**Hand-over after the visit to the clinic distributor**

They supply doctors' practices and small laboratories, which need to spin blood, urine and water samples on the spot instead of sending them out. They want a benchtop low speed centrifuge, unrefrigerated, and expect to sell 4,000 a year.

**Tubes**
- Twelve capped 16 x 100 blood tubes at once (107 long with the cap, caps 18 across).
- Also 13 x 75, 13 x 100 and 15 x 92 tubes in pairs, and six 17 x 120 conical tubes with 23 mm caps. A full one weighs 23 g.
- At least 1,800 x g at the tip of every tube, within 30 s. Gentle runs from 500 rpm.
- Samples no more than 10 K above room temperature after 30 minutes.

**Place and handling**
- Bench space 340 wide and 420 deep with the lid open, mains plug apart; 240 high when shut. One person carries it: 7 kg at most.
- Tubes are balanced by eye, so expect 2 g of error.
- The lid shuts with one hand, under 20 N. People will also tug at its front edge when it is locked: allow 100 N.
- The rotor comes out for washing with one common tool. Everything is wiped daily with detergent or 70% ethanol.

**Safety and supply**
- EN 61010-1 and EN 61010-2-020. The lid must stay shut while the rotor turns, even in a power cut, yet samples must be recoverable afterwards.
- 100 to 240 V, with the standard IEC 60320 C13 lead.

**Price**
- 220 euros works cost, tooling apart.

**Our shop**
- Milling, turning, welding, sheet metal and assembly in house. Regular suppliers for castings, forgings, extrusions, pressings, plastic and rubber mouldings, springs, plating, circuit boards and catalogue parts. The moulder's tools take slides along their main axes only, not aslant.

The designer's answer:

**Twelve tubes in 340 mm**

The width decides the rotor. If the tubes swing out flat, twelve 18 mm caps need an inner circle of radius 12 x 18 / 2π = 34, so the tips sweep a radius of 141 before I add any bucket. Clearance, burst protection and walls take another 37 a side, which makes a body 356 wide. That is too much, so the tubes stand in fixed, leaning pockets.

With the pocket tips at radius 105.5, a lean of 45 degrees brings the cap tops in to radius 30, only 15 apart, and 18 mm caps collide. At 31 degrees they sit at radius 50, 26 apart. The pocket is 83.4 deep and tapers from 18.6 to 17.2, which admits the 17 mm conical tubes. Their 23 mm caps go in every other pocket.

The pocket's round end reaches radius 109.7. At 4,500 rpm, or 471 rad/s, that gives 471² x 0.1097 / 9.81 = 2,480 x g. The worst tube is the 75 mm one, raised in its sleeve so that its cap stands clear. Its tip lies at 95.5 and sees 2,160 x g. At 4,000 rpm it would see only 1,710, so 4,500 it is.

A 23 g tube, centred at radius 80, pulls 0.023 x 471² x 0.08 = 410 N. The 2 g balancing error makes a rotating 36 N.

**A rotor that is light and affordable**

A 60 W motor gives 60 / 471 = 0.127 N m. To reach speed in 30 s the inertia may be 0.127 x 30 / 471 = 0.0081 kg m², before air drag. A solid aluminium rotor would hold some 1.9 litres of metal, about 5 kg, which breaks that budget, the mass limit and the price. I choose a hollow moulding in PA6-GF30, 229 across with 3.2 walls.

Moulded in one piece, it would need twelve slanted cores, and our moulder's slides do not run aslant. So the cap is moulded and then drilled in an indexing jig, and twelve separate cups are pressed in up to their collars. One cavity makes all the cups, so they weigh alike. Each cup lies in a shallow trough of the skirt, which takes its sideways load. I estimate 22 MPa in the skirt; an overspeed test must confirm it.

The rotor sits on a stainless hub with a cone of 20 degrees a side, steep enough to let go. A cross pin drives it through a slot, and an M8 aluminium nut with an 8 mm key socket holds it down.

**Drive, sway and burst**

A mains brush motor would need different handling at 100 and 240 V, and sheds dust. I buy a 24 V brushless motor with Hall sensors, for control at low speed, and a 108 W wide-range supply. A belt drive would need its own spindle bearings. Standing upright, the motor reaches 19.5 mm up into the hollow rotor, so direct drive costs little height.

Bolted rigidly, the motor would shake the bench with the full 36 N at 75 Hz. Three 15 x 15 rubber mounts carry its 3 mm plate instead. Two 7.1 mm posts pass through 12 mm holes in the plate and stop sway at 2.45 mm; washers stop lift at 2 mm. The rotor has just over 8 mm to the bowl at its rim. An accelerometer on the driver board is to cut the drive when the load is badly balanced.

At the full inertia budget the rotor stores ½ x 0.0081 x 471² = 900 J. A steel ring, 1.2 thick and 89 high, stands round the bowl on three welded legs, which also earth it to the chassis.

**Housing and air**

Housing, deck and bowl have about 0.3 m² of skin. In 1 mm steel that is about 2.4 kg, and the bowl would need tight seams. In 2.8 mm PC-ABS V0 it is about 1 kg and one moulding, so spills in the bowl have no joint to enter except round the motor, where an EPDM boot closes the gap. A 2 mm galvanised chassis carries the drive and electrics, with a moulded tray below.

For cooling I use the rotor as a fan. A duct in the lid leads air from the back to a hole over the rotor's middle, and it leaves through the 3 mm gap above the deck. I estimate 5 L/s, which carries off 6 W per kelvin. The electronics have their own path, through the tray and out of sixteen slots high in the back wall.

**A lid that stays locked without power**

A holding magnet would free the lid in a power cut while the rotor still runs. I use a sprung catch that a solenoid draws only to open. The striker enters beside the bowl, 237 from the hinge; the hand pulls at 273. A 100 N tug therefore loads the catch with 115 N, and the spring and pad that raise the lid add up to 13. The catch's nose stands over its pivot, so this pull does not turn it. A brass weight balances the solenoid's plunger against jolts.

Two switches in series, one for the lid and one for the catch, feed the motor's gate drivers. The controller is to let the solenoid draw only when the three Hall signals are valid and have stood unchanged for 3 s. They change at least six times a turn, so the rotor then does under 4 rpm.

After a power cut, a cord from under the base draws the catch. On a plug that fingers can pull, it would free the lid while the rotor still coasts. So it is tied to a bent steel plate, 12 wide, which a screw holds under the tray. Fingers that prise the plate's edge with 50 N load the screw with 50 x 20 / 8 = 125 N, or 1 MPa over the 121 mm² of its thread in the boss. The screw lies 9 mm outside the feet, so a tool reaches it from below when the machine stands at the bench's edge. The manual says to wait until the rotor, seen through the lid's window, stands still.

A torsion spring lifts the lid with 0.89 N m against its 0.73, so the unlocked lid starts to rise by itself. A foam pad, 324 mm² squeezed at up to 35 kPa, adds 11 N at the end of closing. A harder pad would also bind the catch.

**Making and assembling it**

At 4,000 a year the large covers, rotor, cups and sleeves justify moulds. Mouldings need draft and cored bosses; the housing needs side slides for flanks, panel and vents. Chassis, plates, catch, hinge arms and leaf are laser-cut, and bent where needed at a radius of one thickness, so they need no press tools. Hub, nut and hinge pin are turned. Motor, supply, inlet, solenoid, switches, mounts and display are catalogue parts.

The chassis gets its clinched hardware first, then the inlet, supply, board, mounts and drive. The guard ring, tray and feet follow. Lock, controls and lid are built into the housing, which is plugged in, lowered over the ring and screwed from below. The recovery cord is tied to its plate outside the tray, with 8 mm of slack to allow this, and the plate is screwed on. Boot, rotor and nut go in last through the open lid.

**Check against the brief**

- Twelve blood tubes, the sleeved pairs and six conical tubes: met. The tallest cap clears the lid by about 9 mm.
- 1,800 x g: not shown yet. The worst tube sees 2,160 at 4,500 rpm, and needs 4,110 rpm for 1,800; whether 60 W holds that against air drag is to be tested, and a stronger motor chosen if it does not.
- 30 s run-up: to be tested; air drag is unknown.
- Runs from 500 rpm: to be tested. The mounts' resonance, which I expect near 1,000 rpm, lies inside the range. This stays open: either the mounts change, or the controller bars a band of speeds, which the distributor must be asked about. The posts stop only the plate, so the rotor's rocking above it must be worked out against the 8 mm at its rim.
- 2 g error: to be tested, together with the imbalance trip's threshold.
- 10 K warming: to be tested; I estimate 5 K, for 30 W of heat. The motor's full 60 W would make it 10 K, which leaves no margin, and then the duct and the gap above the deck must grow.
- Space: met, 304 wide of 340, about 371 deep of 420 with the lid open, 215 high of 240.
- 7 kg: met, about 6 kg.
- Closing under 20 N: about 12 N by calculation; to be tested with production foam.
- 100 N tug: to be tested. The catch's nose sees about 45 MPa, and the 6 mm riveted foot of its brass pivot about 78; the deck's bosses are not worked out, and must be before release.
- Lid shut while turning, with or without power: to be tested. The catch stays home unless it is drawn. The cord is out of a hand's reach, behind a screw that bears 125 N of prising at 1 MPa. That the controller holds back the solenoid until standstill must be proved, also when power returns while the rotor coasts. Recovery by cord: met, with a tool and 14 mm of pull, 8 for the slack and 6 for the catch.
- EN 61010-1 and 61010-2-020: to be tested, the burst test above all.
- 100 to 240 V and C13 lead: met by the bought supply and C14 inlet.
- Rotor out with one tool: met, 7.5 turns of the nut.
- Ethanol and detergent: to be tested, especially at screwed PC-ABS bosses.
- 220 euros: not costed, which must be done before the moulds are ordered. The moulded rotor and cups and the catalogue electrics serve it; the single cavity and laser-cut sheet save only on tools, which this price leaves out.

design.py (build123d, millimetres) builds the pieces and their assembly, and ends with product, the parts list, where each made piece names the folder of its shop programs. Its other words: bodies: what moves as one, the first standing still; joins: how the copies of a body hold; joints: a tree, each at 0 in the pose drawn; after: joints that move first; holds_by: the pair that keeps a setting, or hand, or load; stops: copies that meet at the end of a range; couples: gears, screws, belts and cables; followers: pushed along until they touch; springs: their two ends; cables: drawn only; order: each copy with the way it comes from, and how far; show: about six seconds of the product at work; comes_out: pulls right out; tube: a soft hose that may be pinched shut; yearly: how many are made in a year; spec: the ratings, loads, sizes and flows of such a product; harnesses: wires and cables with their ends, holds and runs, cut to length. Part 1 of 3:

FILE: design.py
"""Benchtop low speed centrifuge, 12 x 10 mL. The rotor turns about the z axis."""
from functools import cache
from math import cos, pi, radians, sin, tan

from build123d import *


SHEET, BEND_K = 2, 0.38
ALLOWANCE = pi / 2 * SHEET * (1 + BEND_K)

# Skin, right half from front to back: rim (x, y), ridge, fullness of the flank, edge of the sunken band, its crown (y, z)
SKIN = [((0, -195), (0, -194, 40), 1, (0, -189.5, 53), (-189.5, 53)),
        ((63, -188), (53, -189, 47), 1.2, (48, -184.5, 57.5), (-187.5, 58.5)),
        ((109, -164), (83, -178, 74), 1.5, (73, -175, 77.5), (-180.5, 79)),
        ((138, -130.5), (97, -163, 121), 3, (86.5, -160.5, 121.5), (-163.5, 123)),
        ((148.5, -93), (104, -135, 164), 5, (93.5, -133, 162.5), (-137, 166.5)),
        ((151.5, -48), (106.5, -80, 193.5), 8, (97, -79, 191), (-80, 195.5)),
        ((151.5, 6), (103.5, -5, 205), 10, (94.5, -5, 202), (-5, 206)),
        ((146, 69), (96, 62, 211), 11, (86, 60, 207), (60, 210)),
        ((128, 128), (84, 110, 213.5), 11, (73, 100, 208), (100, 210.5)),
        ((78, 155), (53, 132, 214.5), 11, (46, 114.5, 208.5), (114.5, 210)),
        ((0, 159), (0, 137, 215), 11, (0, 118, 209.5), (118, 209.5))]
RIM_Z, WALL, LINING, FLANK_DRAFT = 22, 2.8, 2.5, 1.5
SEAM_FRONT, SEAM_CREST, SEAM_GAP = (-200, 183), 163, 1.5
SEAM_SIDE = [(-77, 133), (-48, 152), (5, 172.5), (66, 182), (125, 184), (200, 184)]  # y, z
DECK_Z, DECK_STEP = 156, 4
WELL = [(0, -136), (50, -135), (95, -129), (124, -102), (136, -55), (135, 0), (128, 62), (119, 105), (108, 137), (90, 180), (0, 200)]
BOWL_R, BOWL_Z, BOWL_FILLET, COLLAR_R, COLLAR_H = 124, 61, 12, 37, 6
POST_Z, POSTS = 50, [(x, y) for x in (-60, 60) for y in (-105, 105)]
GUARD_R, GUARD_T, GUARD_Z, GUARD_H, LEG_W, LEG_LAP, LEG_HOLE = 129, 1.2, 62, 89, 18, 24, 11
GUARD_LEGS = [Rot(0, 0, a) * Pos(0, GUARD_R + GUARD_T - SHEET) for a in (-50, 50, 180)]
GUARD_STUDS = [tuple((p * Pos(0, -LEG_HOLE)).position)[:2] for p in GUARD_LEGS]
VENT_X, VENT_Z, VENT_L, VENT_W, VENT_PITCH, VENTS = 62, 122, 50, 3.2, 7, 8  # in the back wall

# Sunken field and its dashes on each flank: y, z
FIELD_TOP = [(-120, 18), (-110, 68), (-91, 105), (-65, 130), (-27, 152), (28, 167), (83, 171), (122, 170)]
FIELD_FOOT = [(-88, 18), (-68, 54), (-43, 74), (-4, 92), (45, 102), (122, 105)]
FIELD_DEPTH, DASH_DEPTH, DASH_W = 0.6, 1.2, 3
DASHES = [(84, 156, 89, 157), (47, 154, 76, 157), (32, 162, 51, 165), (57, 144, 69, 146), (63, 133, 82, 135), (71, 123, 75, 124),
          (25, 150, 30, 152), (5, 156, 12, 158), (18, 138, 38, 143), (-5, 143, 18, 150), (22, 127, 50, 132), (50, 120, 60, 122),
          (1, 110, 26, 118), (0, 121, 10, 125), (-29, 119, -1, 133), (-30, 131, -16, 138), (-50, 132, -20, 148), (-12, 116, -9, 118),
          (-11, 105, -8, 107), (-29, 107, -24, 111), (-62, 110, -42, 125), (-43, 86, -26, 98), (-54, 101, -42, 112), (-55, 88, -40, 100),
          (-75, 112, -66, 121), (-64, 92, -60, 97), (-77, 94, -72, 100), (-91, 90, -82, 104), (-67, 63, -58, 74), (-74, 67, -69, 75),
          (-82, 69, -74, 82), (-94, 68, -87, 79), (-97, 80, -95, 84), (-90, 44, -83, 56), (-93, 52, -91, 57), (-101, 51, -97, 59),
          (-104, 65, -102, 68), (-106, 37, -105, 41)]

# Control panel: sizes across, up the slope and out of the overlay's face
PANEL_LEAN, RECESS_BEVEL = 25, 23
PANEL = Location((0, -165, 105), (90 - PANEL_LEAN, 0, 0))
SHIELD = [(0, -28.5), (20, -26.5), (37.5, -19), (48, -4), (53, 17), (54.5, 43.5)]
FILM, PANEL_BACK, OPENING_X, HOOK_Y, HOOK_DEPTH = 0.28, 2, 47.5, 9, 9
LCD_AT, LCD_VIEW, LCD_GLASS, LENS_T = (-11, 28), (59, 21), (63, 25), 0.5
KEYS, START_AT, KNOB_AT = [(-29.5 + 17.5 * k, 0) for k in range(3)], (0, -18.5), (29.5, 0.5)
KEY, START_KEY = (11.5, 15, 8, 2), (12, 15, 9, 4)  # round part; length, width and shift of the tongue
EMBOSS_H, EMBOSS_TAPER, KEY_HOLE = 0.4, 45, 15.5
RIB_CRUSH, HOOK_PLAY = 0.15, 0.2
KEY_PLACES = [*((at, KEY) for at in KEYS), (START_AT, START_KEY)]
KNOB_D, KNOB_H, KNOB_GAP, KNOB_HOLE = 19.5, 13, 0.8, 9
PCB, DISPLAY_DEPTH, TACT_H, KEY_TRAVEL = 1.6, 11, 11, 0.25
DISPLAY_SCREWS = [(37, 30), (-39, 9), (-22, -14), (20, -15)]
DISPLAY_OUTLINE = [(-20, -23.5), (20, -23.5), (35, -17), (45, -2), (45, 40.5), (-45, 40.5), (-45, -2), (-35, -17)]

# Lid
LINER = [(0, -133.5), (50, -132), (92, -124), (120, -99), (133, -55), (132.5, 0), (125.5, 62), (115, 105), (102, 130), (83, 143.5), (48, 145.5), (0, 146)]
LINER_Z, LINER_TOP = 159, 181.5
DISH = [(118, LINER_Z), (108, 174), (80, 187), (42, 194), (0, 195)]  # r, z; it clears a 130 mm tube
WINDOW_D, WINDOW_BORE, WINDOW_Z, WINDOW_NECK, SIGHT_D = 29, 25, 203.5, 8, 46
DUCT_X, DUCT_Z = 58, 186
LID_SCREWS = [(110, -78, 165), (-110, -78, 165), (98, 96, 186), (-98, 96, 186)]  # z: top of the liner's tower
PAD_R, PAD_ANGLE, PAD_T, BUFFER_AT = 132.5, -63, 4, (-107, -95)

# Hinge
HINGE_Y, HINGE_Z, LID_OPEN = 136, 175, 90
ARM_X, ARM_W, ARM_Z, ARM_PAD_Z, ARM_HOLES = 75, 21, DECK_Z - 1, DECK_Z - 4.2, (9, 23)
ARMS = [Pos(s * (ARM_X - SHEET), HINGE_Y, ARM_Z) * Rot(0, 0, -90 * s) for s in (1, -1)]
ARM_STUDS = [Pos(s * (ARM_X - SHEET - x), HINGE_Y) for s in (1, -1) for x in ARM_HOLES]
ARM_SEATS = [(s * (ARM_X - 15.5), HINGE_Y) for s in (1, -1)]
ROD_HOLE, ROD_D, ROD_L, CLIP_X, EAR_X, LEAF_RISE, LEAF_HEEL = 6, 5.9, 170, 81.6, 79.1, 7, 10.5
LEAF_BEND, GROOVE_D, GROOVE_W, EDGE = EAR_X - SHEET, 4, 0.75, 0.5
LEAF_SCREWS = [(x, y) for x in (-66, 66) for y in (106, 128)]
COIL_WIRE, COIL_R, COIL_PITCH, COIL_TURNS, COIL_LEGS, COIL_SAG = 2.3, 5.7, 2.6, 14.24, (26, 22), 1.1
LEG_Y, LEG_PLAY = HINGE_Y - COIL_SAG + COIL_R, 0.2

# Lock: sizes along the bowl's rim, up, and out from the rotor's axis
LOCK_ANGLE, LOCK_R, LOCK_SCREWS = -44, 144.5, [(-15, 144), (15, 144)]
LOCK_PLAN = Rot(0, 0, LOCK_ANGLE + 90)
LOCK = LOCK_PLAN * Rot(90, 0, 0)
STRIKER_R, STRIKER_W, STRIKER_EYE, STRIKER_TIP, NOSE_Z = 145.5, 17, 12, 139, 143
STRIKER_SCREW, LOCK_BOSS_Z, STANDOFF_D = (-5, -6.5), DECK_Z - 5.2, 7.1
NOSE_PLAY = 0.2  # over the striker's bar with the lid pressed home, so that the nose swings in freely
STRIKER_Z = LID_SCREWS[0][2] + SHEET
STRIKER = LOCK_PLAN * Location(Plane((1.5 * SHEET, -STRIKER_R, STRIKER_Z), (0, -1, 0), (0, 0, -1)))
FRAME_R, PIVOT_Z, CATCH_ARM, CATCH_SWING, CORD_ARM, CORD_RISE = 135, 116, 26, 8, 42, 5
SOLENOID_AXIS, SOLENOID_L, SOLENOID_HOLES, PLUNGER_EYE = 13.1, 39, (-10, 10), 4.8
CATCH_R, FRAME_BEND = FRAME_R + SOLENOID_AXIS, LOCK_BOSS_Z - 2 * SHEET - PIVOT_Z
PIVOT_D, PIVOT_SHOULDER, PIVOT_CLIP, PIVOT_L = 5, 12, 14.3, 16.5
PIVOT_BODY, JOURNAL_D, RIVET_D, RIVET_HEAD = 9, PIVOT_D - 0.08, 6, 7.6
WEIGHT_AT, WEIGHT_D, WEIGHT_L, WEIGHT_SEAT, FINGER_D, FINGER_L = (-34, -6), 14, 16, PIVOT_D + 0.04, 4, 10.5
STROKE = 2 * CATCH_ARM * tan(radians(CATCH_SWING / 2))
LINK_Z = PIVOT_Z + STROKE / 2
SPRING_D, SPRING_WIRE, SPRING_L = 12.5, 0.6, round(7 + STROKE, 2)
SPRING_Z = LINK_Z - PLUNGER_EYE - SPRING_L
SOLENOID_Z = SPRING_Z - SOLENOID_L / 2
SWITCH_AT, SWITCH_T, LEVER_LIFT, LEVER_FREE = (-46, STRIKER_TIP - 2.55), 10.3, 2, 6.8
SWITCH_HOLES, SWITCH_TABS = [(0.4, -3.05), (22.6, -13.35)], [(2.5, -20), (29.3, -9.7)]  # from the lever's hinge
SENSOR_T, SENSOR_ARM, SENSOR_LIFT, SENSOR_FREE, BLADE_T = 6.4, 15, 3, 12.5, 0.3  # the catch's switch
SENSOR_HOLES, SENSOR_TABS = [(3.85, -7.6), (13.35, -7.6)], [(x, -14) for x in (0.6, 9.4, 16.6)]  # from the lever's hinge
SENSOR_AT = (WEIGHT_AT[0] + SENSOR_ARM, WEIGHT_AT[1] - (FINGER_D + BLADE_T) / 2 / cos(radians(SENSOR_LIFT)) - SENSOR_ARM * tan(radians(SENSOR_LIFT)))
LOCK_TIE, LOCK_EARTH = (-12, 74), (1, 101)

# Base
TRAY_Z, CHASSIS_Z, FEET = 10, 16.5, [(s * x, y) for s in (-1, 1) for x, y in ((114, -131), (105, 105))]
CHASSIS_SCREWS, WIDE_WASHER_T = [(x, y) for x in (-85, 85) for y in (-121, 121)], 1.25
FLOOR_Z = CHASSIS_Z + SHEET
INLET_Y, INLET_Z, INLET_DEPTH, EARTH_HOLES = 152, 38.5, 24, [(-18, 72), (-30, 92), (112, -86)]
INLET_TABS = {"fused L": (-15.5, 7), "inlet N": (-15.5, -7), "inlet PE": (-11.5, 0),
              "pole L": (10.5, 4), "pole N": (10.5, -4), "switched L": (17.5, 4), "switched N": (17.5, -4)}
ROCKER_AT, ROCKER_TILT, ROCKER_HEEL, TRUNNION_D, TRUNNION_L = (14, 0, 2), 9, (8.2, -3), 1.6, 15
CREST_DEPTH, CREST_R, CREST_SLOPE, CONTACT_L, CONTACT_T = 13, 0.8, 20, 5, 0.6  # the contact blade, below the rocker's pivot
TOGGLE_D, TOGGLE_L, TOGGLE_GUIDE, TOGGLE_COIL, TOGGLE_WIRE = 3, 6, 10.5, 2.8, 0.35  # the rocker's plunger and its spring
TOGGLE_REACH = TOGGLE_D / 2 + (CREST_DEPTH * cos(radians(CREST_SLOPE)) - CREST_R - TOGGLE_D / 2) / cos(radians(CREST_SLOPE + ROCKER_TILT))
TOGGLE_SPRING_L = TOGGLE_REACH - TOGGLE_L
CHASSIS_BEND = INLET_Y - 2 * SHEET
SUPPLY_AT, TERMINAL_Z = (-88, -22), 17
SUPPLY_HOLES = [(x, y) for x in (-38.5, 38.5) for y in (-52.5, 52.5)]
TERMINALS = [(-16.5 + 9.5 * k, 56) for k in range(7)]  # L, N, earth, 0 V, 0 V, 24 V, 24 V
DRIVER_AT, DRIVER_SIZE, STANDOFF_H, BUZZER_AT = (96, 0), (82, 116), 8, (12, -25)
DRIVER_HOLES = [(x, y) for x in (-36, 36) for y in (-53, 53)]
BRAKE_AT, BRAKE_HOLES = (-8, -84), [(-9, -10), (9, 10)]
TIES = {"mains": (-62, 80), "supply": (10, 62), "display": (30, -100)}
LUG_T, TAB_L, TAB_RISE = 0.8, 12, 30
TAB_BLADE = Pos(6, 0, LUG_T / 2) * Rot(0, -TAB_RISE, 0)
RELEASE_AT = (LOCK * Pos(CORD_ARM, TRAY_Z, CATCH_R)).position
RELEASE_W, RELEASE_HOLE, RELEASE_EYE = 12, 8, 10  # the plate under the tray that holds the recovery cord
RELEASE = Pos(RELEASE_AT) * Pos(0, -1.5 * SHEET, -SHEET)

# Drive
MOUNTS = [tuple(Vector(42, 0).rotate(Axis.Z, a))[:2] for a in (0, 120, 240)]
MOUNT_H, PLATE_T, MOTOR_D, MOTOR_L, SHAFT_D = 15, 3, 57, 54, 8
MOTOR_Z = FLOOR_Z + MOUNT_H + PLATE_T
MOTOR_HOLES, MOTOR_EARTH = [(x, y) for x in (-14, 14) for y in (-14, 14)], (18, 35)
SNUBBERS, SNUBBER_H, SNUBBER_HOLE = [(0, -50), (0, 50)], 22, 12  # they stop the drive's sway before the rotor is half way to the bowl
HUB_Z, HUB_H, HUB_LAND, HUB_D, HUB_BORE, STUD_L, PIN_Z = 95, 30, 17, 22, 20, 14, 107.5
CONE_ANGLE = 20  # a side: steep enough to let go of the rotor
HUB_TOP_D = HUB_D - 2 * (HUB_H - HUB_LAND) * tan(radians(CONE_ANGLE))
STUD_D, STUD_PITCH, RELIEF, RELIEF_D, PIN_D, PIN_L = 8, 1.25, 2, 6.3, 3, 28
SEAT_Z, SEAT_T, SEAT_GAP = HUB_Z + HUB_H, 4, 1
BOSS_Z, SLOT_W = HUB_Z + 2, 3.8  # off its slot the rotor stands 12 high on the pin and hides the thread, so the nut can't catch
NUT_D, NUT_NECK, NUT_H, NUT_GRIP, NUT_Z = 28, 18, 16, 10, SEAT_Z + SEAT_T + 0.6
NUT_TURN = 360 * (SEAT_Z + STUD_L - NUT_Z) / STUD_PITCH
SOCKET_AF, SOCKET_DEPTH = 8.1, 5  # takes an 8 mm hexagon key, ISO 2936

PLACES, ROTOR_D, ROTOR_Z, ROTOR_WALL = 12, 229, 71, 3.2
POCKET_D, POCKET_END_D, POCKET_L = 18.6, 17.2, 83.4
POCKET_LEAN, POCKET_TIP = 31, (105.5, 74.5)
CUP_WALL, CUP_HOLE, CUP_FLANGE, CUP_SEAT, TROUGH = 1.4, 21.5, 24.4, POCKET_L - 2, 0.4
POCKETS = [Rot(0, 0, 360 / PLACES * k - 90) * Pos(POCKET_TIP[0], 0, POCKET_TIP[1]) * Rot(0, -POCKET_LEAN, 0) for k in range(PLACES)]
SLEEVED, WIDE_SLEEVED = POCKETS[1::6], POCKETS[4::6]
PLAIN = [p for k, p in enumerate(POCKETS) if k % 3 != 1]
SLEEVE_BORE, WIDE_BORE, SLEEVE_L, CUFF_Z = (13.3, 13.9), (15.3, 15.9), POCKET_L + 9, POCKET_L + 2
SLEEVE_FLOOR, PLUG_L, PLUG_LIFT, GATE_FLAT = 1.8, 26, 23.5, 0.5

# Nets of the plugs, from pin 1 on
PHASE_NETS, HALL_NETS = ["U", "V", "W"], ["+5V", "GND", "HALL_U", "HALL_V", "HALL_W"]
LOCK_NETS, BRAKE_NETS = ["+24V_AUX", "COIL", "+12V", "GATE_12V"], ["+24V_AUX", "DUMP"]
DISPLAY_NETS = ["+5V", "GND", "MOSI", "SCK", "KEYS", "TURN_A", "TURN_B", "LCD_CS"]

UP, DOWN = (Align.CENTER, Align.CENTER, Align.MIN), (Align.CENTER, Align.CENTER, Align.MAX)
FLIP = Rot(180, 0, 0)


# Shared shapes

def half_loop(points):
    """A curve from the front to the back of the middle plane, square to it at both ends."""
    ends = [Vector(1.05 * points[1].X, 0), Vector(-1.05 * points[-2].X, 0)]
    return Edge.make_spline(points, ends, parameters=list(range(len(points))), scale=False)


def headings(points):
    return [Vector(1, 0), *((b - a).normalized() + (c - b).normalized() for a, b, c in zip(points, points[1:], points[2:])), Vector(-1, 0)]


def plan(half, z, inset=0):
    """A symmetric level outline, set in from its points."""
    points = [Vector(x, y, z) for x, y in half]
    curve = half_loop([p + Vector(0, 0, inset).cross(way.normalized()) for p, way in zip(points, headings(points))])
    return Face(Wire([curve, curve.mirror(Plane.YZ)]))


def between(*faces):
    return Solid.make_loft([f.outer_wire() for f in faces], ruled=True)


@cache
def skin(inset=0):
    """Housing and lid as one solid: flanks, bevel and band, set in from the outside."""
    def flank(rim, ridge, fullness, t):
        foot = Vector(*rim, RIM_Z)
        rise = Vector(ridge) - foot
        lean = min(tan(radians(FLANK_DRAFT)) * rise.Z / Vector(rise.X, rise.Y).length, 1)
        share = lean * t + (1 - lean) * t ** fullness
        return foot + Vector(rise.X * share, rise.Y * share, rise.Z * t)

    loops = [[flank(*row[:3], k / 12) for row in SKIN] for k in range(13)]
    loops += [[Vector(row[3]) for row in SKIN], [Vector(0, *row[4]) for row in SKIN]]
    crown = loops[-1]
    band = [Vector(1, 0).cross(b - a).normalized() for a, b in zip([crown[0], *crown], [*crown[1:], crown[-1]])]
    curves = []
    for k, loop in enumerate(loops[:-1]):
        moved = []
        for j, (p, way) in enumerate(zip(loop, headings(loop))):
            a, b = (band[j] if i == len(loops) - 2 else way.cross(loops[i + 1][j] - loops[i][j]).normalized() for i in (max(k - 1, 0), k))
            p = p - (a + b) * (inset / (1 + a.dot(b)))
            moved.append(p if k else Vector(p.X, p.Y, RIM_Z - inset / 2))
        curves.append(half_loop(moved))
    spine = [p - n * inset for p, n in zip(crown, band)]
    spine[:2], spine[-2:] = [moved[0], Vector(0, *tuple(crown[1] + moved[1] - loop[1])[1:])], [Vector(0, *tuple(crown[-2] + moved[-2] - loop[-2])[1:]), moved[-1]]
    middle = Edge.make_spline(spine, [(spine[1] - spine[0]) * 0.1, (spine[-1] - spine[-2]) * 0.1], parameters=list(range(len(spine))), scale=False)
    right = [Shell.make_loft([Wire([c]) for c in group]).face() for group in (curves[:-1], curves[-2:])]
    top = Shell.make_loft([Wire([c]) for c in (curves[-1], middle, curves[-1].mirror(Plane.YZ))]).face()
    bottom = Face(Wire([curves[0], curves[0].mirror(Plane.YZ)]))
    return Solid(Shell([bottom, top, *right, *(f.mirror(Plane.YZ) for f in right)]))


def under_seam(lift):
    """All that lies below the lid's seam."""
    with BuildPart() as below:
        with BuildSketch(Plane.YZ) as side:
            with BuildLine():
                Spline(SEAM_SIDE)
                Polyline(SEAM_SIDE[-1], (200, 0), (-200, 0), SEAM_FRONT, SEAM_SIDE[0])
            make_face()
            fillet(side.vertices().sort_by_distance((*SEAM_SIDE[0], 0))[0], 12)
        extrude(amount=200, both=True)
        with Locations(Location((0, -163, SEAM_CREST - 800), (90, 0, 0))):  # the seam arches across the band
            Cylinder(800, 60)
    return Pos(0, 0, lift) * below.part


def shield(grow=0, z=0):
    """The overlay's outline, grown all round."""
    (_, low), (wide, high) = SHIELD[0], SHIELD[-1]
    half = [(x * (1 + grow / wide), y + grow * (2 * y - low - high) / (high - low)) for x, y in SHIELD]
    with BuildSketch() as outline:
        with BuildLine():
            side = Spline([(-x, y) for x, y in half[:0:-1]] + half)
            Line(side @ 0, side @ 1)
        make_face()
        fillet(outline.vertices(), 5 + 0.75 * grow)
    return Pos(0, 0, z) * outline.face()


def turned(*profile):
    """A solid of revolution from (r, z) corners."""
    with BuildPart() as part:
        with BuildSketch(Plane.XZ):
            Polygon(*profile, align=None)
        revolve()
    return part.part


def ring(bore, d, low, high):
    return turned((bore / 2, low), (d / 2, low), (d / 2, high), (bore / 2, high))


def peg(d, low, high, draft=0.6):
    """A drafted boss or core pin: d across at low, widening toward high."""
    return turned((0, low), (d / 2, low), (d / 2 + abs(high - low) * tan(radians(draft)), high), (0, high))


def thimble(end_d, mouth_d, length):
    """A round-bottomed solid that stands on its tip."""
    r = end_d / 2
    with BuildPart() as part:
        with BuildSketch(Plane.XZ):
            with BuildLine():
                RadiusArc((0, 0), (r, r), -r)
                Polyline((r, r), (mouth_d / 2, length), (0, length), (0, 0))
            make_face()
        revolve()
    return part.part


def blind_hole(d, depth, drill, drill_depth):
    """A reamed or tapped hole from z = 0 upward, which ends in the drill's point."""
    return turned((0, 0), (d / 2, 0), (d / 2, depth), (drill / 2, depth), (drill / 2, drill_depth), (0, drill_depth + 0.3 * drill))


def contour(*corners):
    """A flat outline from corners (x, y) or (x, y, radius)."""
    with BuildSketch() as outline:
        Polygon(*[c[:2] for c in corners], align=None)
        for x, y, radius in (c for c in corners if len(c) == 3):
            fillet(outline.vertices().sort_by_distance((x, y, 0))[0], radius)
    return outline.sketch


def flat_y(start, height):
    """Where a height on a flange lies in the blank, for a bend that begins at y = start."""
    return start + ALLOWANCE + height - 2 * SHEET


def fold(plate, start):
    """Bends all of a plate beyond y = start square upward, at a radius of one thickness."""
    axis = Axis((0, start, 2 * SHEET), (1, 0, 0))
    base = plate.split(Plane.XZ.offset(-start))
    flange = Part() + plate.split(Plane.XZ.offset(-start - ALLOWANCE), Keep.BOTTOM)
    ends = base.faces().filter_by_position(Axis.Y, start - 0.001, start + 0.001)
    return base.fuse(*(Solid.revolve(f, 90, axis) for f in ends), flange.translate((0, -ALLOWANCE, 0)).rotate(axis, 90))


# Housing

def bowl(grow=0):
    with BuildPart() as room:
        with BuildSketch(Plane.XZ):
            lip = [(BOWL_R + grow, DECK_Z + 1)] if grow else [(BOWL_R, DECK_Z - 2), (BOWL_R + 3, DECK_Z + 1)]
            add(contour((0, BOWL_Z - grow), (BOWL_R + grow - 1.2, BOWL_Z - grow, BOWL_FILLET + grow), *lip, (0, DECK_Z + 1)))
        revolve()
    return room.part


@cache
def housing_body(inset=0):
    """The housing as a solid, set in from the outside: skin, deck, bowl and the panel's recess."""
    deck, sunk = DECK_Z - inset, 1.35 * inset
    with BuildPart() as body:
        add(skin(inset) & under_seam(-SEAM_GAP / 2 - inset))
        add(skin(inset + DECK_STEP) & Solid.make_box(400, 135, 40, Plane((-200, -135, deck - 40))))
        add(between(plan(WELL, deck, -inset), plan(WELL, deck + 40, -inset - 2)), mode=Mode.SUBTRACT)
        add(bowl(inset), mode=Mode.SUBTRACT)
        edge = 0.4 * inset - 0.2
        add(PANEL * between(shield(edge, -sunk), shield(edge + 7.5 / tan(radians(RECESS_BEVEL)), 7.5 - sunk)), mode=Mode.SUBTRACT)
    return body.part


def flank_field():
    with BuildSketch() as field:
        with BuildLine():
            Spline(FIELD_TOP)
            Spline(FIELD_FOOT)
            Line(FIELD_TOP[0], FIELD_FOOT[0])
            Line(FIELD_TOP[-1], FIELD_FOOT[-1])
        make_face()
    return field.sketch


def flank_cuts(sketch, depth):
    """What a sketch on the side view takes out of both flanks."""
    right = Part() + [Solid.extrude(Plane.YZ.offset(100) * f, (60, 0, 0)) for f in sketch.faces()] - skin(depth)
    return [*right.solids(), *(s.mirror(Plane.YZ) for s in right.solids())]


def kidney(radius, sweep_angle, width):
    """A curved pad that follows the bowl's rim, about the -y axis."""
    with BuildSketch() as pad:
        SlotArc(Edge.make_circle(radius, start_angle=270 - sweep_angle / 2, end_angle=270 + sweep_angle / 2), width)
    return pad.sketch


def striker_slot():
    with BuildSketch() as slot:
        with Locations((-0.6, -STRIKER_R - 0.75)):
            RectangleRounded(5, STRIKER_W + 3.5, 0.5)
    return slot.sketch


def panel_opening(play=0):
    with BuildSketch() as opening:
        add(shield(-2 - play))
        Rectangle(2 * (OPENING_X - 3 * play), 100, mode=Mode.INTERSECT)
    return opening.sketch


def inlet_notch():
    with BuildPart() as notch:
        with BuildSketch(Plane.XZ.offset(-INLET_Y)):
            add(contour((-30.5, 0), (30.5, 0), (27, INLET_Z + 17, 3), (-27, INLET_Z + 17, 3)))
        extrude(amount=-40)
    return notch.part


def make_housing():
    under = DECK_Z - WALL
    with BuildSketch() as dashes:
        for y0, z0, y1, z1 in DASHES:
            SlotCenterPoint(((y0 + y1) / 2, (z0 + z1) / 2), (y1, z1), DASH_W)
    cheek = between(*(Plane.XZ.offset(-y) * contour((OPENING_X + thin, -3), (OPENING_X + thin, -deep), (OPENING_X + 2.4 - thin, -deep), (OPENING_X + 2.4 - thin, -3)).face()
                      for y, deep, thin in ((HOOK_Y - 5, HOOK_DEPTH, 0.4), (HOOK_Y + 5, HOOK_DEPTH, 0.3), (HOOK_Y + 20, 3.5, 0.15))))
    with BuildPart() as housing:
        add(housing_body())
        add(housing_body(WALL), mode=Mode.SUBTRACT)
        # Collar for the boot, screw bosses, socket for the lid spring and cheeks for the panel's hooks
        socket = Pos(0, LEG_Y - LEG_PLAY)
        add([peg(2 * COLLAR_R, BOWL_Z + COLLAR_H, BOWL_Z - 1), socket * peg(7.5, DECK_Z - 11, under + 1),
             *(Pos(p) * peg(7.2, POST_Z, BOWL_Z + 9) - bowl(WALL / 2) for p in POSTS),
             *(LOCK_PLAN * Pos(t, -r) * peg(12.5, LOCK_BOSS_Z, under + 1) for t, r in LOCK_SCREWS), PANEL * cheek, PANEL * cheek.mirror(Plane.YZ)])
        with BuildSketch(Plane.XY.offset(under)), Locations(ARM_SEATS):  # the deck is thicker under the hinge arms
            RectangleRounded(40, ARM_W + 3, 4)
        extrude(amount=ARM_PAD_Z - under)
        add([peg(2 * COLLAR_R - 5, BOWL_Z + COLLAR_H, BOWL_Z - 5), socket * peg(COIL_WIRE + 2 * LEG_PLAY, DECK_Z - 8.5, DECK_Z),
             *(Pos(p) * peg(2.6, POST_Z + 11.2, POST_Z) for p in POSTS), *(p * peg(4.5, under - 5, DECK_Z) for p in ARM_STUDS)], mode=Mode.SUBTRACT)
        # Rebate and opening for the panel
        with BuildSketch(PANEL * Pos(0, 0, -PANEL_BACK)):
            add(shield(0.5))
        extrude(amount=PANEL_BACK + 1, mode=Mode.SUBTRACT)
        with BuildSketch(PANEL):
            add(panel_opening())
        extrude(amount=-6, mode=Mode.SUBTRACT)
        # Seats of the lock plate and the hinge arms
        with BuildSketch(Plane.XY.offset(ARM_Z)):
            add(LOCK_PLAN * kidney(LOCK_R, 12, 27.4))
            with Locations(ARM_SEATS):
                RectangleRounded(36, ARM_W + 0.5, 2)
        extrude(amount=1, mode=Mode.SUBTRACT)
        with BuildSketch(LOCK_PLAN * Pos(0, 0, DECK_Z)):
            add(striker_slot())
            with Locations([(t, -r) for t, r in LOCK_SCREWS]):
                Circle(STANDOFF_D / 2 + 0.25)
        extrude(amount=LOCK_BOSS_Z - DECK_Z, taper=-0.6, mode=Mode.SUBTRACT)
        add(inlet_notch(), mode=Mode.SUBTRACT)
        # Air comes in through the tray, and leaves by these slots high in the back wall
        with BuildSketch(Plane.XZ.offset(-SKIN[-1][0][1])), Locations((-VENT_X, VENT_Z), (VENT_X, VENT_Z)), GridLocations(VENT_PITCH, 0, VENTS, 1):
            SlotOverall(VENT_L, VENT_W, rotation=90)
        extrude(amount=20, taper=1, mode=Mode.SUBTRACT)
        add(flank_cuts(flank_field(), FIELD_DEPTH), mode=Mode.SUBTRACT)
        add(flank_cuts(dashes.sketch, DASH_DEPTH), mode=Mode.SUBTRACT)
    return housing.part


def tray_post(inset=0):
    return peg(21 - 2 * inset, POST_Z - inset, TRAY_Z - inset + 1, 1.5)


def make_base_tray():
    rim, ledge, floor = [row[0] for row in SKIN], RIM_Z - 0.3, TRAY_Z + LINING
    with BuildPart() as tray:
        add(between(plan(rim, TRAY_Z, 3), plan(rim, TRAY_Z + 2, 1.2), plan(rim, ledge, 0.7)))
        add(between(plan(rim, ledge, 3.3), plan(rim, ledge + 3, 3.6)))  # lip inside the housing
        add(between(plan(rim, floor, 5.1), plan(rim, ledge + 4, 4.8)), mode=Mode.SUBTRACT)
        with Locations((0, INLET_Y, ledge)):
            Box(54, 16, 3, align=UP, mode=Mode.SUBTRACT)  # the lip clears the inlet
        # Posts for the bowl, pads for the chassis, vents and access holes
        with Locations(POSTS):
            add(tray_post())
            add([tray_post(LINING), peg(4.2, POST_Z - 5, POST_Z)], mode=Mode.SUBTRACT)
        for places, hole in ((FEET, 6.8), (CHASSIS_SCREWS, 4.8)):
            with Locations(places):
                add(peg(hole + 5.4, CHASSIS_Z, floor))
                add(peg(hole, TRAY_Z, CHASSIS_Z), mode=Mode.SUBTRACT)
        with Locations(RELEASE * Pos(0, -RELEASE_HOLE, SHEET)):  # boss for the release plate's screw
            add(peg(7.2, 13, LINING))
            add(peg(2.6, 11.7, 0), mode=Mode.SUBTRACT)
        with BuildSketch(Plane.XY.offset(TRAY_Z)):
            for y, length, count in ((-156, 32, 15), (140, 14, 11)):
                with Locations((0, y)), GridLocations(8, 0, count, 1):
                    SlotOverall(length, 3, rotation=90)
            with Locations((0, -10)), GridLocations(284, 24, 2, 4):
                SlotOverall(20, 3, rotation=90)
            with Locations(DRIVER_AT), Locations(BUZZER_AT), GridLocations(6, 0, 3, 1):
                SlotOverall(18, 3, rotation=90)
            with Locations(MOUNTS):
                Circle(7)
            with Locations((RELEASE_AT.X, RELEASE_AT.Y - SHEET / 2)):
                RectangleRounded(RELEASE_W + 0.8, 2 * SHEET + 0.8, 0.5)
        extrude(amount=LINING, mode=Mode.SUBTRACT)
    return tray.part


def make_guard_ring():
    with BuildPart() as guard:
        Cylinder(GUARD_R + GUARD_T, GUARD_H, align=UP)
        Cylinder(GUARD_R, GUARD_H, align=UP, mode=Mode.SUBTRACT)
    return guard.part


def guard_leg_blank():
    half, top = LEG_W / 2, flat_y(0, GUARD_Z + LEG_LAP - FLOOR_Z)
    with BuildSketch() as blank:
        add(contour((half, -LEG_HOLE - 8, 4), (half, top, 2), (-half, top, 2), (-half, -LEG_HOLE - 8, 4)))
        with Locations((0, -LEG_HOLE)):
            Circle(2.5, mode=Mode.SUBTRACT)
    return blank.sketch


def make_guard_leg():
    """Three are spot-welded to the guard ring in a round jig. They hold it clear of bowl and lock, and earth it to the chassis."""
    return bent(guard_leg_blank(), 0)


def make_motor_boot():
    """Drawn as moulded: the bowl's collar squeezes its skirt by a fifth, and the motor stretches its bead by 3%."""
    seat, neck, top = COLLAR_R - 2.1, MOTOR_D / 2 - 0.9, COLLAR_H + 1.8
    with BuildPart() as boot:
        with BuildSketch(Plane.XZ):
            add(contour((seat - 1.8, -5.5), (seat - 0.5, -5.5), (seat + 0.7, -WALL - 0.5), (seat + 0.7, -WALL), (seat, -WALL), (seat, COLLAR_H),
                        (COLLAR_R, COLLAR_H), (COLLAR_R, top, 1), (seat - 0.5, top, 1), (neck + 3.2, 14.5, 1), (neck + 3.2, 19), (neck, 19),
                        (neck, 14.7, 1), (seat - 1.8, top - 1, 1)))
        revolve()
    return boot.part


# Controls

def key_domes(z):
    """The round part and the tongue of each key."""
    domes = []
    for at, (d, length, width, shift) in KEY_PLACES:
        with BuildSketch() as disc:
            Circle(d / 2)
        with BuildSketch() as tongue, Locations((shift, 0)):
            SlotOverall(length, width)
        domes += [Pos(*at, z) * Solid.extrude_taper(s.face(), (0, 0, EMBOSS_H), EMBOSS_TAPER) for s in (disc, tongue)]
    return domes


def overlay_blank():
    with BuildSketch() as blank:
        add(shield())
        with Locations(KNOB_AT):
            Circle(KNOB_HOLE / 2, mode=Mode.SUBTRACT)
        with Locations(LCD_AT):
            RectangleRounded(*LCD_VIEW, 1, mode=Mode.SUBTRACT)
    return blank.sketch


def snap_hooks(x, root, catch, width):
    """Two arms that hang from z = root, with barbs that catch under z = catch."""
    catch -= HOOK_PLAY
    with BuildPart() as hooks:
        with BuildSketch(Plane.XZ):
            Polygon((x - 1.2, root), (x - 1, catch - 2.5), (x - 0.1, catch - 2.5), (x + 1, catch - 0.5), (x + 1, catch), (x, catch), (x, root), align=None)
            mirror(about=Plane.YZ)
        extrude(amount=width / 2, both=True)
    return hooks.part


def make_control_panel():  # under the overlay
    with BuildPart() as panel:
        with BuildSketch(Plane.XY.offset(-PANEL_BACK)):
            add(overlay_blank())
            with Locations(*KEYS, START_AT):  # the film flexes over these
                Circle(KEY_HOLE / 2, mode=Mode.SUBTRACT)
        extrude(amount=PANEL_BACK - FILM)
        with Locations((*LCD_AT, -FILM)):
            Box(LCD_GLASS[0] + 0.4, LCD_GLASS[1] + 0.4, LENS_T, align=DOWN, mode=Mode.SUBTRACT)
        with Locations(DISPLAY_SCREWS):
            add(peg(5.8, -DISPLAY_DEPTH, -PANEL_BACK))
            add(peg(2.15, -PANEL_BACK, -DISPLAY_DEPTH), mode=Mode.SUBTRACT)
        with Locations((0, HOOK_Y)):
            add(snap_hooks(OPENING_X - 0.1, -PANEL_BACK, -HOOK_DEPTH, 8))
    return panel.part


def make_overlay():
    """One closed film: each key is embossed in it, and gives under a finger onto its switch."""
    with BuildPart() as overlay:
        extrude(overlay_blank(), FILM, dir=(0, 0, 1))
        add(key_domes(FILM))
        add(key_domes(0), mode=Mode.SUBTRACT)
    return overlay.part


def make_display_lens():
    with BuildPart() as lens:
        with BuildSketch():
            RectangleRounded(*LCD_GLASS, 1)
        extrude(amount=LENS_T)
    return lens.part


def crush_ribs(radius, angles, low, high, side=1):
    """Ribs that bite on a shaft of this radius, or with side -1 in a hole, with a lead-in at their lower end."""
    rib = turned((0, low), (0.2, low), (0.5, low + 0.8), (0.5, high), (0, high))
    return [Rot(0, 0, angle) * Pos(radius + side * (0.5 - RIB_CRUSH), 0) * rib for angle in angles]


def make_knob():
    with BuildPart() as knob:
        Cone(KNOB_D / 2 + 0.3, KNOB_D / 2, KNOB_H, align=UP)
        fillet(knob.edges().group_by(Axis.Z)[-1], 1.5)
        with Locations((-5, -0.5, KNOB_H + 5.3)):  # finger dimple
            Sphere(6, rotation=(90, 0, 0), mode=Mode.SUBTRACT)
        # Cored from behind, with a socket for the 6 mm flatted shaft
        add(turned((4.6, 0), (KNOB_D / 2 - 1.6, 0), (KNOB_D / 2 - 1.85, KNOB_H - 2.5), (4.8, KNOB_H - 2.5)), mode=Mode.SUBTRACT)
        with BuildSketch():
            Circle(3.2)
            with Locations((0, 3.6)):
                Rectangle(7, 4, mode=Mode.SUBTRACT)
        extrude(amount=KNOB_H - 3.3, taper=0.6, mode=Mode.SUBTRACT)
        add(peg(6.5, 3.2, 0), mode=Mode.SUBTRACT)
        add(crush_ribs(3, (190, 270, 350), 3.2, KNOB_H - 3.3))
    return knob.part


def make_display_board():
    with BuildPart() as board:
        with BuildSketch():
            add(contour(*DISPLAY_OUTLINE))
            with Locations(DISPLAY_SCREWS):
                Circle(1.6, mode=Mode.SUBTRACT)
            with Locations(KNOB_AT), GridLocations(0, 11.2, 1, 2):  # the encoder's lugs
                SlotOverall(2.8, 1.5, mode=Mode.SUBTRACT)
        extrude(amount=PCB)
    return board.part


def make_driver_board():
    with BuildPart() as board:
        with BuildSketch():
            Rectangle(*DRIVER_SIZE)
            with Locations(DRIVER_HOLES):
                Circle(1.6, mode=Mode.SUBTRACT)
        extrude(amount=PCB)
    return board.part


# Lid

@cache
def lid_body(inset=0):
    """The skin with the shallow dish round the window."""
    return skin(inset) - Pos(0, 0, WINDOW_Z - inset) * turned((0, 0), (WINDOW_D / 2 + 0.5, 0), (55, 12), (0, 12))


def air_duct():
    """A rib that leads air from the lid's open back to the liner's middle hole. The rotor draws it in, and throws it out over the deck."""
    def outline(grow, z):
        r, x = SIGHT_D / 2 + 1 + grow, DUCT_X + grow
        return Pos(0, 0, z) * contour((-x, 165), (4 - r, -r, r - 2), (r - 4, -r, r - 2), (x, 165)).face()

    return between(outline(1.2, DUCT_Z), outline(1.55, 215)) - between(outline(0, DUCT_Z), outline(-0.35, 215)) - liner_dish(LINING + 1)


def make_lid_shell():
    feet = [(x, y, z + SHEET * (k == 0)) for k, (x, y, z) in enumerate(LID_SCREWS)]  # the first also clamps the striker
    feet.append((STRIKER * Pos(STRIKER_SCREW)).position)
    bosses = Part() + [Pos(p) * turned((1.4, 0), (3.5, 0), (3.8, 30), (1.1, 30)) for p in feet]
    bore, low = WINDOW_BORE / 2, WINDOW_Z - WINDOW_NECK
    neck = turned((bore + 0.2, low), (bore + 1.8, low), (bore + 2.1, 215), (bore - 0.1, 215))
    with BuildPart() as shell:
        add(lid_body() - under_seam(SEAM_GAP / 2))
        add(lid_body(WALL) - bosses - neck - air_duct(), mode=Mode.SUBTRACT)
        add(peg(WINDOW_BORE, WINDOW_Z, WINDOW_Z - WINDOW_NECK), mode=Mode.SUBTRACT)
    return shell.part


def liner_dish(grow=0):
    (r0, z0), *rest = DISH
    with BuildPart() as dish:
        with BuildSketch(Plane.XZ):
            with BuildLine():
                arch = Spline((r0 + 1.1 * grow, z0), *[(r + grow * (r / r0) ** 6, z + 0.9 * grow) for r, z in rest], tangents=[(-0.4, 1), (-1, 0)])
                Polyline(arch @ 1, (0, z0), arch @ 0)
            make_face()
        revolve()
    return dish.part


def make_lid_liner():
    floor = LINER_Z + LINING
    with BuildPart() as liner:
        add(between(plan(LINER, LINER_Z, 3), plan(LINER, LINER_Z + 2), plan(LINER, LINER_TOP, 0.35)))
        add(between(plan(LINER, floor, 2.3), plan(LINER, LINER_TOP + 1, 1.95)), mode=Mode.SUBTRACT)
        with BuildSketch(Plane.YZ):  # the rim falls toward the front, and is notched for the hinge pin
            Polygon((-150, floor + 0.5), (-80, floor + 0.5), (80, LINER_TOP + 1), (-150, LINER_TOP + 1), align=None)
            with Locations((HINGE_Y, HINGE_Z + 4)):
                Trapezoid(9, 16, 87, rotation=180)
        extrude(amount=150, both=True, mode=Mode.SUBTRACT)
        # Notches for the hinge leaf's ears, and ribs between its bosses and out to the rim
        with BuildSketch(Plane.XY.offset(HINGE_Z - 6.5)), Locations((0, HINGE_Y)), GridLocations(2 * EAR_X - 2.5, 0, 2, 1):
            Rectangle(8, 30)
        extrude(amount=20, taper=-1, mode=Mode.SUBTRACT)
        with BuildSketch(Plane.XY.offset(floor)), Locations(LEAF_SCREWS[::2]):
            Rectangle(2, 40)
        extrude(amount=17, taper=0.6)
        with BuildSketch(Plane.XY.offset(floor)), Locations((0, 112)), GridLocations(177, 0, 2, 1):
            Rectangle(45, 1.6)
        extrude(amount=6, taper=0.6)
        add(liner_dish(LINING))
        add([liner_dish(), peg(SIGHT_D, 200, 180)], mode=Mode.SUBTRACT)
        for x, y, z in LID_SCREWS:
            with Locations((x, y)):
                add(peg(11.5, z, floor))
                add([peg(7.6, z - LINING, LINER_Z), peg(4, z - 3, z)], mode=Mode.SUBTRACT)
        with Locations(BUFFER_AT):  # it lands on the deck 1 mm after the catch has gone home
            add(ring(5, 10, DECK_Z + 1, LINER_Z))
        with Locations(LEAF_SCREWS):
            add(peg(7, HINGE_Z + LEAF_RISE, floor))
            add(peg(2.4, floor, HINGE_Z + LEAF_RISE), mode=Mode.SUBTRACT)
        with BuildSketch(Plane.XY.offset(LINER_Z)):
            with Locations(LOCK_PLAN * Pos(-0.5, 1 - STRIKER_R)):
                RectangleRounded(9, STRIKER_W + 3.2, 1.5)
        extrude(amount=LINING, mode=Mode.SUBTRACT)
        with BuildSketch(Plane.XY.offset(LINER_Z)):  # slots for the hinge arms and the spring's leg
            with Locations((ARM_X + 1, HINGE_Y), (-ARM_X - 1, HINGE_Y), (0, HINGE_Y + 14)):
                SlotOverall(38, 4, rotation=90)
        extrude(amount=26, taper=-0.6, mode=Mode.SUBTRACT)
    return liner.part


def make_sight_window():
    with BuildPart() as window:
        Cylinder(WINDOW_D / 2, 1.5, align=UP)
        fillet(window.edges().group_by(Axis.Z)[-1], 0.8)
        add(snap_hooks(WINDOW_BORE / 2 - 0.3, 0, -WINDOW_NECK, 5))
    return window.part


def make_lid_pad():
    """Soft sponge, 35 kPa at most when the shut lid squeezes it by a quarter: a harder one binds the catch."""
    with BuildPart() as pad:
        with BuildSketch(), Locations((0, PAD_R)):
            add(kidney(PAD_R, 9, 11))
        extrude(amount=PAD_T)
    return pad.part


# Hinge

def hinge_arm_blank():
    eye = flat_y(0, HINGE_Z - ARM_Z)
    with BuildSketch() as blank:
        half = [(ARM_W / 2, -31, 8), (ARM_W / 2, ALLOWANCE + 1), (LEAF_RISE, eye - LEAF_HEEL - 1), (LEAF_RISE, eye - LEAF_HEEL + 2), (6, eye)]
        add(contour(*half, *[(-x, *rest) for x, *rest in half[::-1]]))
        with Locations((0, eye)):
            Circle(6.2)
            Circle(ROD_HOLE / 2, mode=Mode.SUBTRACT)
        with Locations([(0, -y) for y in ARM_HOLES]):
            Circle(2, mode=Mode.SUBTRACT)
    return blank.sketch


def bent(blank, start):
    with BuildPart() as part:
        add(fold(extrude(blank, SHEET, dir=(0, 0, 1), mode=Mode.PRIVATE), start))
    return part.part


def make_hinge_arm():
    return bent(hinge_arm_blank(), 0)


def hinge_leaf_blank():
    """x runs toward the back of the lid. The heels behind the pin land on the arms when the lid is open."""
    eye = flat_y(LEAF_BEND, LEAF_RISE + SHEET)
    half = [(5.5, 58, 4), (LEAF_HEEL, 66, 4), (LEAF_HEEL, eye + 5.8, 4), (-36, eye + 5.8, 3), (-36, 58, 2), (-24, 40, 5)]
    with BuildSketch() as blank:
        add(contour(*half, *[(x, -y, *rest) for x, y, *rest in half[::-1]]))
        with Locations((0, eye), (0, -eye)):
            Circle(ROD_HOLE / 2, mode=Mode.SUBTRACT)
        with Locations([(y - HINGE_Y, x) for x, y in LEAF_SCREWS]):
            Circle(2.1, mode=Mode.SUBTRACT)
    return blank.sketch


def make_hinge_leaf():
    return fold(bent(hinge_leaf_blank(), LEAF_BEND).mirror(Plane.XZ), LEAF_BEND)


def make_hinge_pin():
    with BuildPart() as pin:
        Cylinder(ROD_D / 2, ROD_L)
        chamfer(pin.edges().filter_by(GeomType.CIRCLE), EDGE)
        for side in (1, -1):  # grooves for DIN 6799 clips
            add(ring(GROOVE_D, 8, side * CLIP_X, side * (CLIP_X + GROOVE_W)), mode=Mode.SUBTRACT)
    return pin.part


def make_lid_spring():
    """A torsion spring along z: one leg stands in the deck, the other lifts the hinge leaf."""
    with BuildPart() as spring:
        with BuildLine():
            Helix(COIL_PITCH, COIL_PITCH * COIL_TURNS, COIL_R)
        with BuildSketch(Plane.XZ), Locations((COIL_R, 0)):
            Circle(COIL_WIRE / 2)
        sweep(is_frenet=True)
        for end, length in zip(spring.faces().filter_by(GeomType.PLANE).sort_by(Axis.Z), COIL_LEGS):
            extrude(end, length)
    return spring.part


# Lock

def striker_blank():
    half, screw = STRIKER_W / 2, (STRIKER.inverse() * Pos(LID_SCREWS[0])).position
    tip, bar = flat_y(0, STRIKER_Z - STRIKER_TIP), flat_y(0, STRIKER_Z - NOSE_Z)
    with BuildSketch() as blank:
        add(contour((half, -4, 2), (half, tip, 1), (-half, tip, 1), (-half, -4, 2), (screw.X - 6, -11, 3), (screw.X - 6, screw.Y - 6, 3), (screw.X + 6, screw.Y - 6, 3)))
        with Locations((0, bar - 4.25)):  # the eye has room for the catch's lean and the lid's side play
            RectangleRounded(STRIKER_EYE, 8.5, 1, mode=Mode.SUBTRACT)
        with Locations((screw.X, screw.Y), STRIKER_SCREW):
            Circle(2, mode=Mode.SUBTRACT)
    return blank.sketch


def make_striker():
    return bent(striker_blank(), 0)


def make_lock_plate():
    with BuildPart() as plate:
        with BuildSketch(), Locations((0, LOCK_R)):
            add(kidney(LOCK_R, 12, 27))
            add(striker_slot(), mode=Mode.SUBTRACT)
            with Locations([(t, -r) for t, r in LOCK_SCREWS]):
                Circle(2.25, mode=Mode.SUBTRACT)
        extrude(amount=1)
    return plate.part

def lock_frame_blank():
    """About the catch's pivot. Its two ears are screwed under the deck."""
    top, foot, side = flat_y(FRAME_BEND, 18.5), -51, CATCH_ARM + 10
    with BuildSketch() as blank:
        add(contour((-22.5, foot, 3), (side, foot, 3), (side, 0, 3), (22.5, 14, 3), (22.5, top, 6), (4, top, 1), (4, 20, 1), (-4, 20, 1),
                    (-4, top, 1), (-22.5, top, 6), (-22.5, 24, 2), (-52, 24, 4), (-52, 11, 4), (-39, -21, 4)))
        with Locations([(t, flat_y(FRAME_BEND, r - FRAME_R + SHEET)) for t, r in LOCK_SCREWS]):
            Circle(STANDOFF_D / 2, mode=Mode.SUBTRACT)
        with Locations((LOCK_EARTH[0], LOCK_EARTH[1] - PIVOT_Z)):
            Circle(2, mode=Mode.SUBTRACT)
        with Locations([(CATCH_ARM, SOLENOID_Z - PIVOT_Z + z) for z in SOLENOID_HOLES]):  # slots set the solenoid's stroke
            SlotOverall(5, 3.4, rotation=90, mode=Mode.SUBTRACT)
        with Locations((LOCK_TIE[0], LOCK_TIE[1] - PIVOT_Z)), Locations((-4, 0), (4, 0)):  # bar for a cable tie
            SlotOverall(7, 3, rotation=90, mode=Mode.SUBTRACT)
        with Locations((SWITCH_AT[0], SWITCH_AT[1] - PIVOT_Z)):  # the lid switch is set by swinging it about its first screw
            with Locations(SWITCH_HOLES[0]):
                Circle(1.7, mode=Mode.SUBTRACT)
            with Locations(SWITCH_HOLES[1]):
                SlotOverall(5, 3.4, rotation=65, mode=Mode.SUBTRACT)
        with Locations(SENSOR_AT), Locations([(-x, y) for x, y in SENSOR_HOLES]):  # the catch's switch is set to close in the nose's last 0.4 mm
            SlotOverall(3.6, 2.3, rotation=90, mode=Mode.SUBTRACT)
    return blank.sketch


def rivet_end():
    """The pivot's foot as riveted, flush with the back of the lock frame."""
    r, head = RIVET_D / 2, RIVET_HEAD / 2
    return turned((0, 0), (head, 0), (r, head - r), (r, SHEET), (0, SHEET))


def make_lock_frame():
    return bent(lock_frame_blank(), FRAME_BEND) - rivet_end()


def make_catch():
    """The nose holds the striker straight above the pivot; the horn behind it stops under the frame. Nose and pivot are greased."""
    nose, horn, link, (x, y) = NOSE_Z + NOSE_PLAY - PIVOT_Z, FRAME_BEND + SHEET, STROKE / 2, WEIGHT_AT
    with BuildPart() as catch:
        with BuildSketch():
            add(contour((x - 5.5, y - 5.5, 4), (0, -6, 20), (7, -6, 3), (12, CORD_RISE - 4, 2), (CORD_ARM + 4, CORD_RISE - 4, 3), (CORD_ARM + 4, CORD_RISE + 4, 3),
                        (13, CORD_RISE + 4, 1.5), (13, horn), (2.3, nose + 5), (-1.6, nose + 0.6), (-1.6, nose), (3, nose, 1), (3, 14, 4),
                        (-12, -1, 4), (x - 5.5, y + 5.5, 4)))
            with Locations((CATCH_ARM, link)):
                Circle(3.4)
            with Locations((0, 0), WEIGHT_AT):
                Circle(PIVOT_D / 2, mode=Mode.SUBTRACT)
            with Locations((CATCH_ARM, link), (CORD_ARM, CORD_RISE)):
                Circle(1.7, mode=Mode.SUBTRACT)
        extrude(amount=SHEET)
    return catch.part


def make_catch_weight():
    """It balances the plunger about the pivot, so that no jolt draws the catch. Its finger presses the catch's switch."""
    with BuildPart() as weight:
        add([peg(WEIGHT_D, SHEET, SHEET + WEIGHT_L, 0), peg(FINGER_D, -FINGER_L, 0, 0),
             turned((0, -1), (FINGER_D / 2, -1), (WEIGHT_SEAT / 2, 0), (WEIGHT_SEAT / 2, SHEET), (0, SHEET))])
        rims = weight.edges().filter_by(GeomType.CIRCLE).group_by(Axis.Z)
        chamfer(rims[0] + rims[-1], EDGE)
    return weight.part


def catch_pivot(foot):
    with BuildPart() as pivot:
        Cylinder(PIVOT_BODY / 2, PIVOT_SHOULDER, align=UP)
        Cylinder(JOURNAL_D / 2, PIVOT_L, align=UP)
        chamfer(pivot.edges().group_by(Axis.Z)[-1], EDGE)
        add(ring(GROOVE_D, 8, PIVOT_CLIP, PIVOT_CLIP + GROOVE_W), mode=Mode.SUBTRACT)  # DIN 6799 clip
        add(foot)
    return pivot.part


def make_catch_pivot():
    return catch_pivot(Pos(0, 0, -SHEET) * rivet_end())


def make_catch_spring():
    return ring(SPRING_D - 2 * SPRING_WIRE, SPRING_D, 0, SPRING_L)


def release_plate_blank():
    half, eye = RELEASE_W / 2, flat_y(0, RELEASE_EYE)
    with BuildSketch() as blank:
        add(contour((half, -2 * RELEASE_HOLE, 4), (half, eye + 5, 2), (-half, eye + 5, 2), (-half, -2 * RELEASE_HOLE, 4)))
        with Locations((0, -RELEASE_HOLE)):
            Circle(2.1, mode=Mode.SUBTRACT)
        with Locations((0, eye)):
            Circle(1.7, mode=Mode.SUBTRACT)
    return blank.sketch


def make_release_plate():
    """Screwed under the tray, so that only a tool frees the cord. Its upright stands in a slot, which keeps it from turning."""
    return bent(release_plate_blank(), 0)


# Chassis and drive

def chassis_blank():
    top = flat_y(CHASSIS_BEND, INLET_Z + 20 - CHASSIS_Z)
    with BuildSketch() as blank:
        add(contour((-124, -141, 10), (124, -141, 10), (124, -62, 3), (139, -62, 5), (139, 60, 5), (112, 130, 10), (32, 130, 3), (32, top, 3),
                    (-32, top, 3), (-32, 130, 3), (-112, 130, 10), (-137, 60, 5), (-137, -90, 5)))
        for places, d in ((POSTS, 27), (FEET, 8.7), (CHASSIS_SCREWS, 5.4), (MOUNTS, 4.5), (SNUBBERS, STANDOFF_D), (EARTH_HOLES + GUARD_STUDS, 4)):
            with Locations(places):
                Circle(d / 2, mode=Mode.SUBTRACT)
        for at, places, d in ((SUPPLY_AT, SUPPLY_HOLES, 3.5), (DRIVER_AT, DRIVER_HOLES, 4.2), (BRAKE_AT, BRAKE_HOLES, 4.2), (DRIVER_AT, [BUZZER_AT], 16)):
            with Locations(at), Locations(places):
                Circle(d / 2, mode=Mode.SUBTRACT)
        with Locations(list(TIES.values())), Locations((0, -4), (0, 4)):  # bars for cable ties
            SlotOverall(7, 3, mode=Mode.SUBTRACT)
        with Locations((0, top - 20)):  # cut-out for the IEC 60320 C14 inlet
            RectangleRounded(47.5, 27.5, 2, mode=Mode.SUBTRACT)
    return blank.sketch


def make_chassis():
    return bent(chassis_blank(), CHASSIS_BEND)


def make_motor_plate():
    with BuildPart() as plate:
        with BuildSketch() as outline:
            RegularPolygon(60, 3)
            fillet(outline.vertices(), 9)
            SlotCenterPoint((0, 0), MOTOR_EARTH, 16)
            SlotCenterPoint((0, 0), SNUBBERS[0], SNUBBER_HOLE + 10)
            with Locations(SNUBBERS):
                Circle(SNUBBER_HOLE / 2, mode=Mode.SUBTRACT)
            with Locations(MOUNTS + MOTOR_HOLES):
                Circle(2.25, mode=Mode.SUBTRACT)
            with Locations(MOTOR_EARTH):
                Circle(2, mode=Mode.SUBTRACT)
        extrude(amount=PLATE_T)
    return plate.part


def cross_hole():
    return Pos(0, 0, PIN_Z) * Rot(0, 90, 0) * peg(PIN_D, -15, 15, 0)


def make_hub():
    r, top = STUD_D / 2, HUB_H + STUD_L
    with BuildPart() as hub:
        with BuildSketch(Plane.XZ):
            Polygon((0, 0), (HUB_D / 2 - EDGE, 0), (HUB_D / 2, EDGE), (HUB_D / 2, HUB_LAND), (HUB_TOP_D / 2, HUB_H), (RELIEF_D / 2, HUB_H),
                    (RELIEF_D / 2, HUB_H + RELIEF), (r, HUB_H + RELIEF), (r, top - 1), (r - 1, top), (0, top), align=None)
        revolve()
        add(blind_hole(SHAFT_D, HUB_BORE, SHAFT_D - 0.2, HUB_BORE + 1), mode=Mode.SUBTRACT)
        add(Pos(0, 0, -HUB_Z) * cross_hole(), mode=Mode.SUBTRACT)
    return hub.part
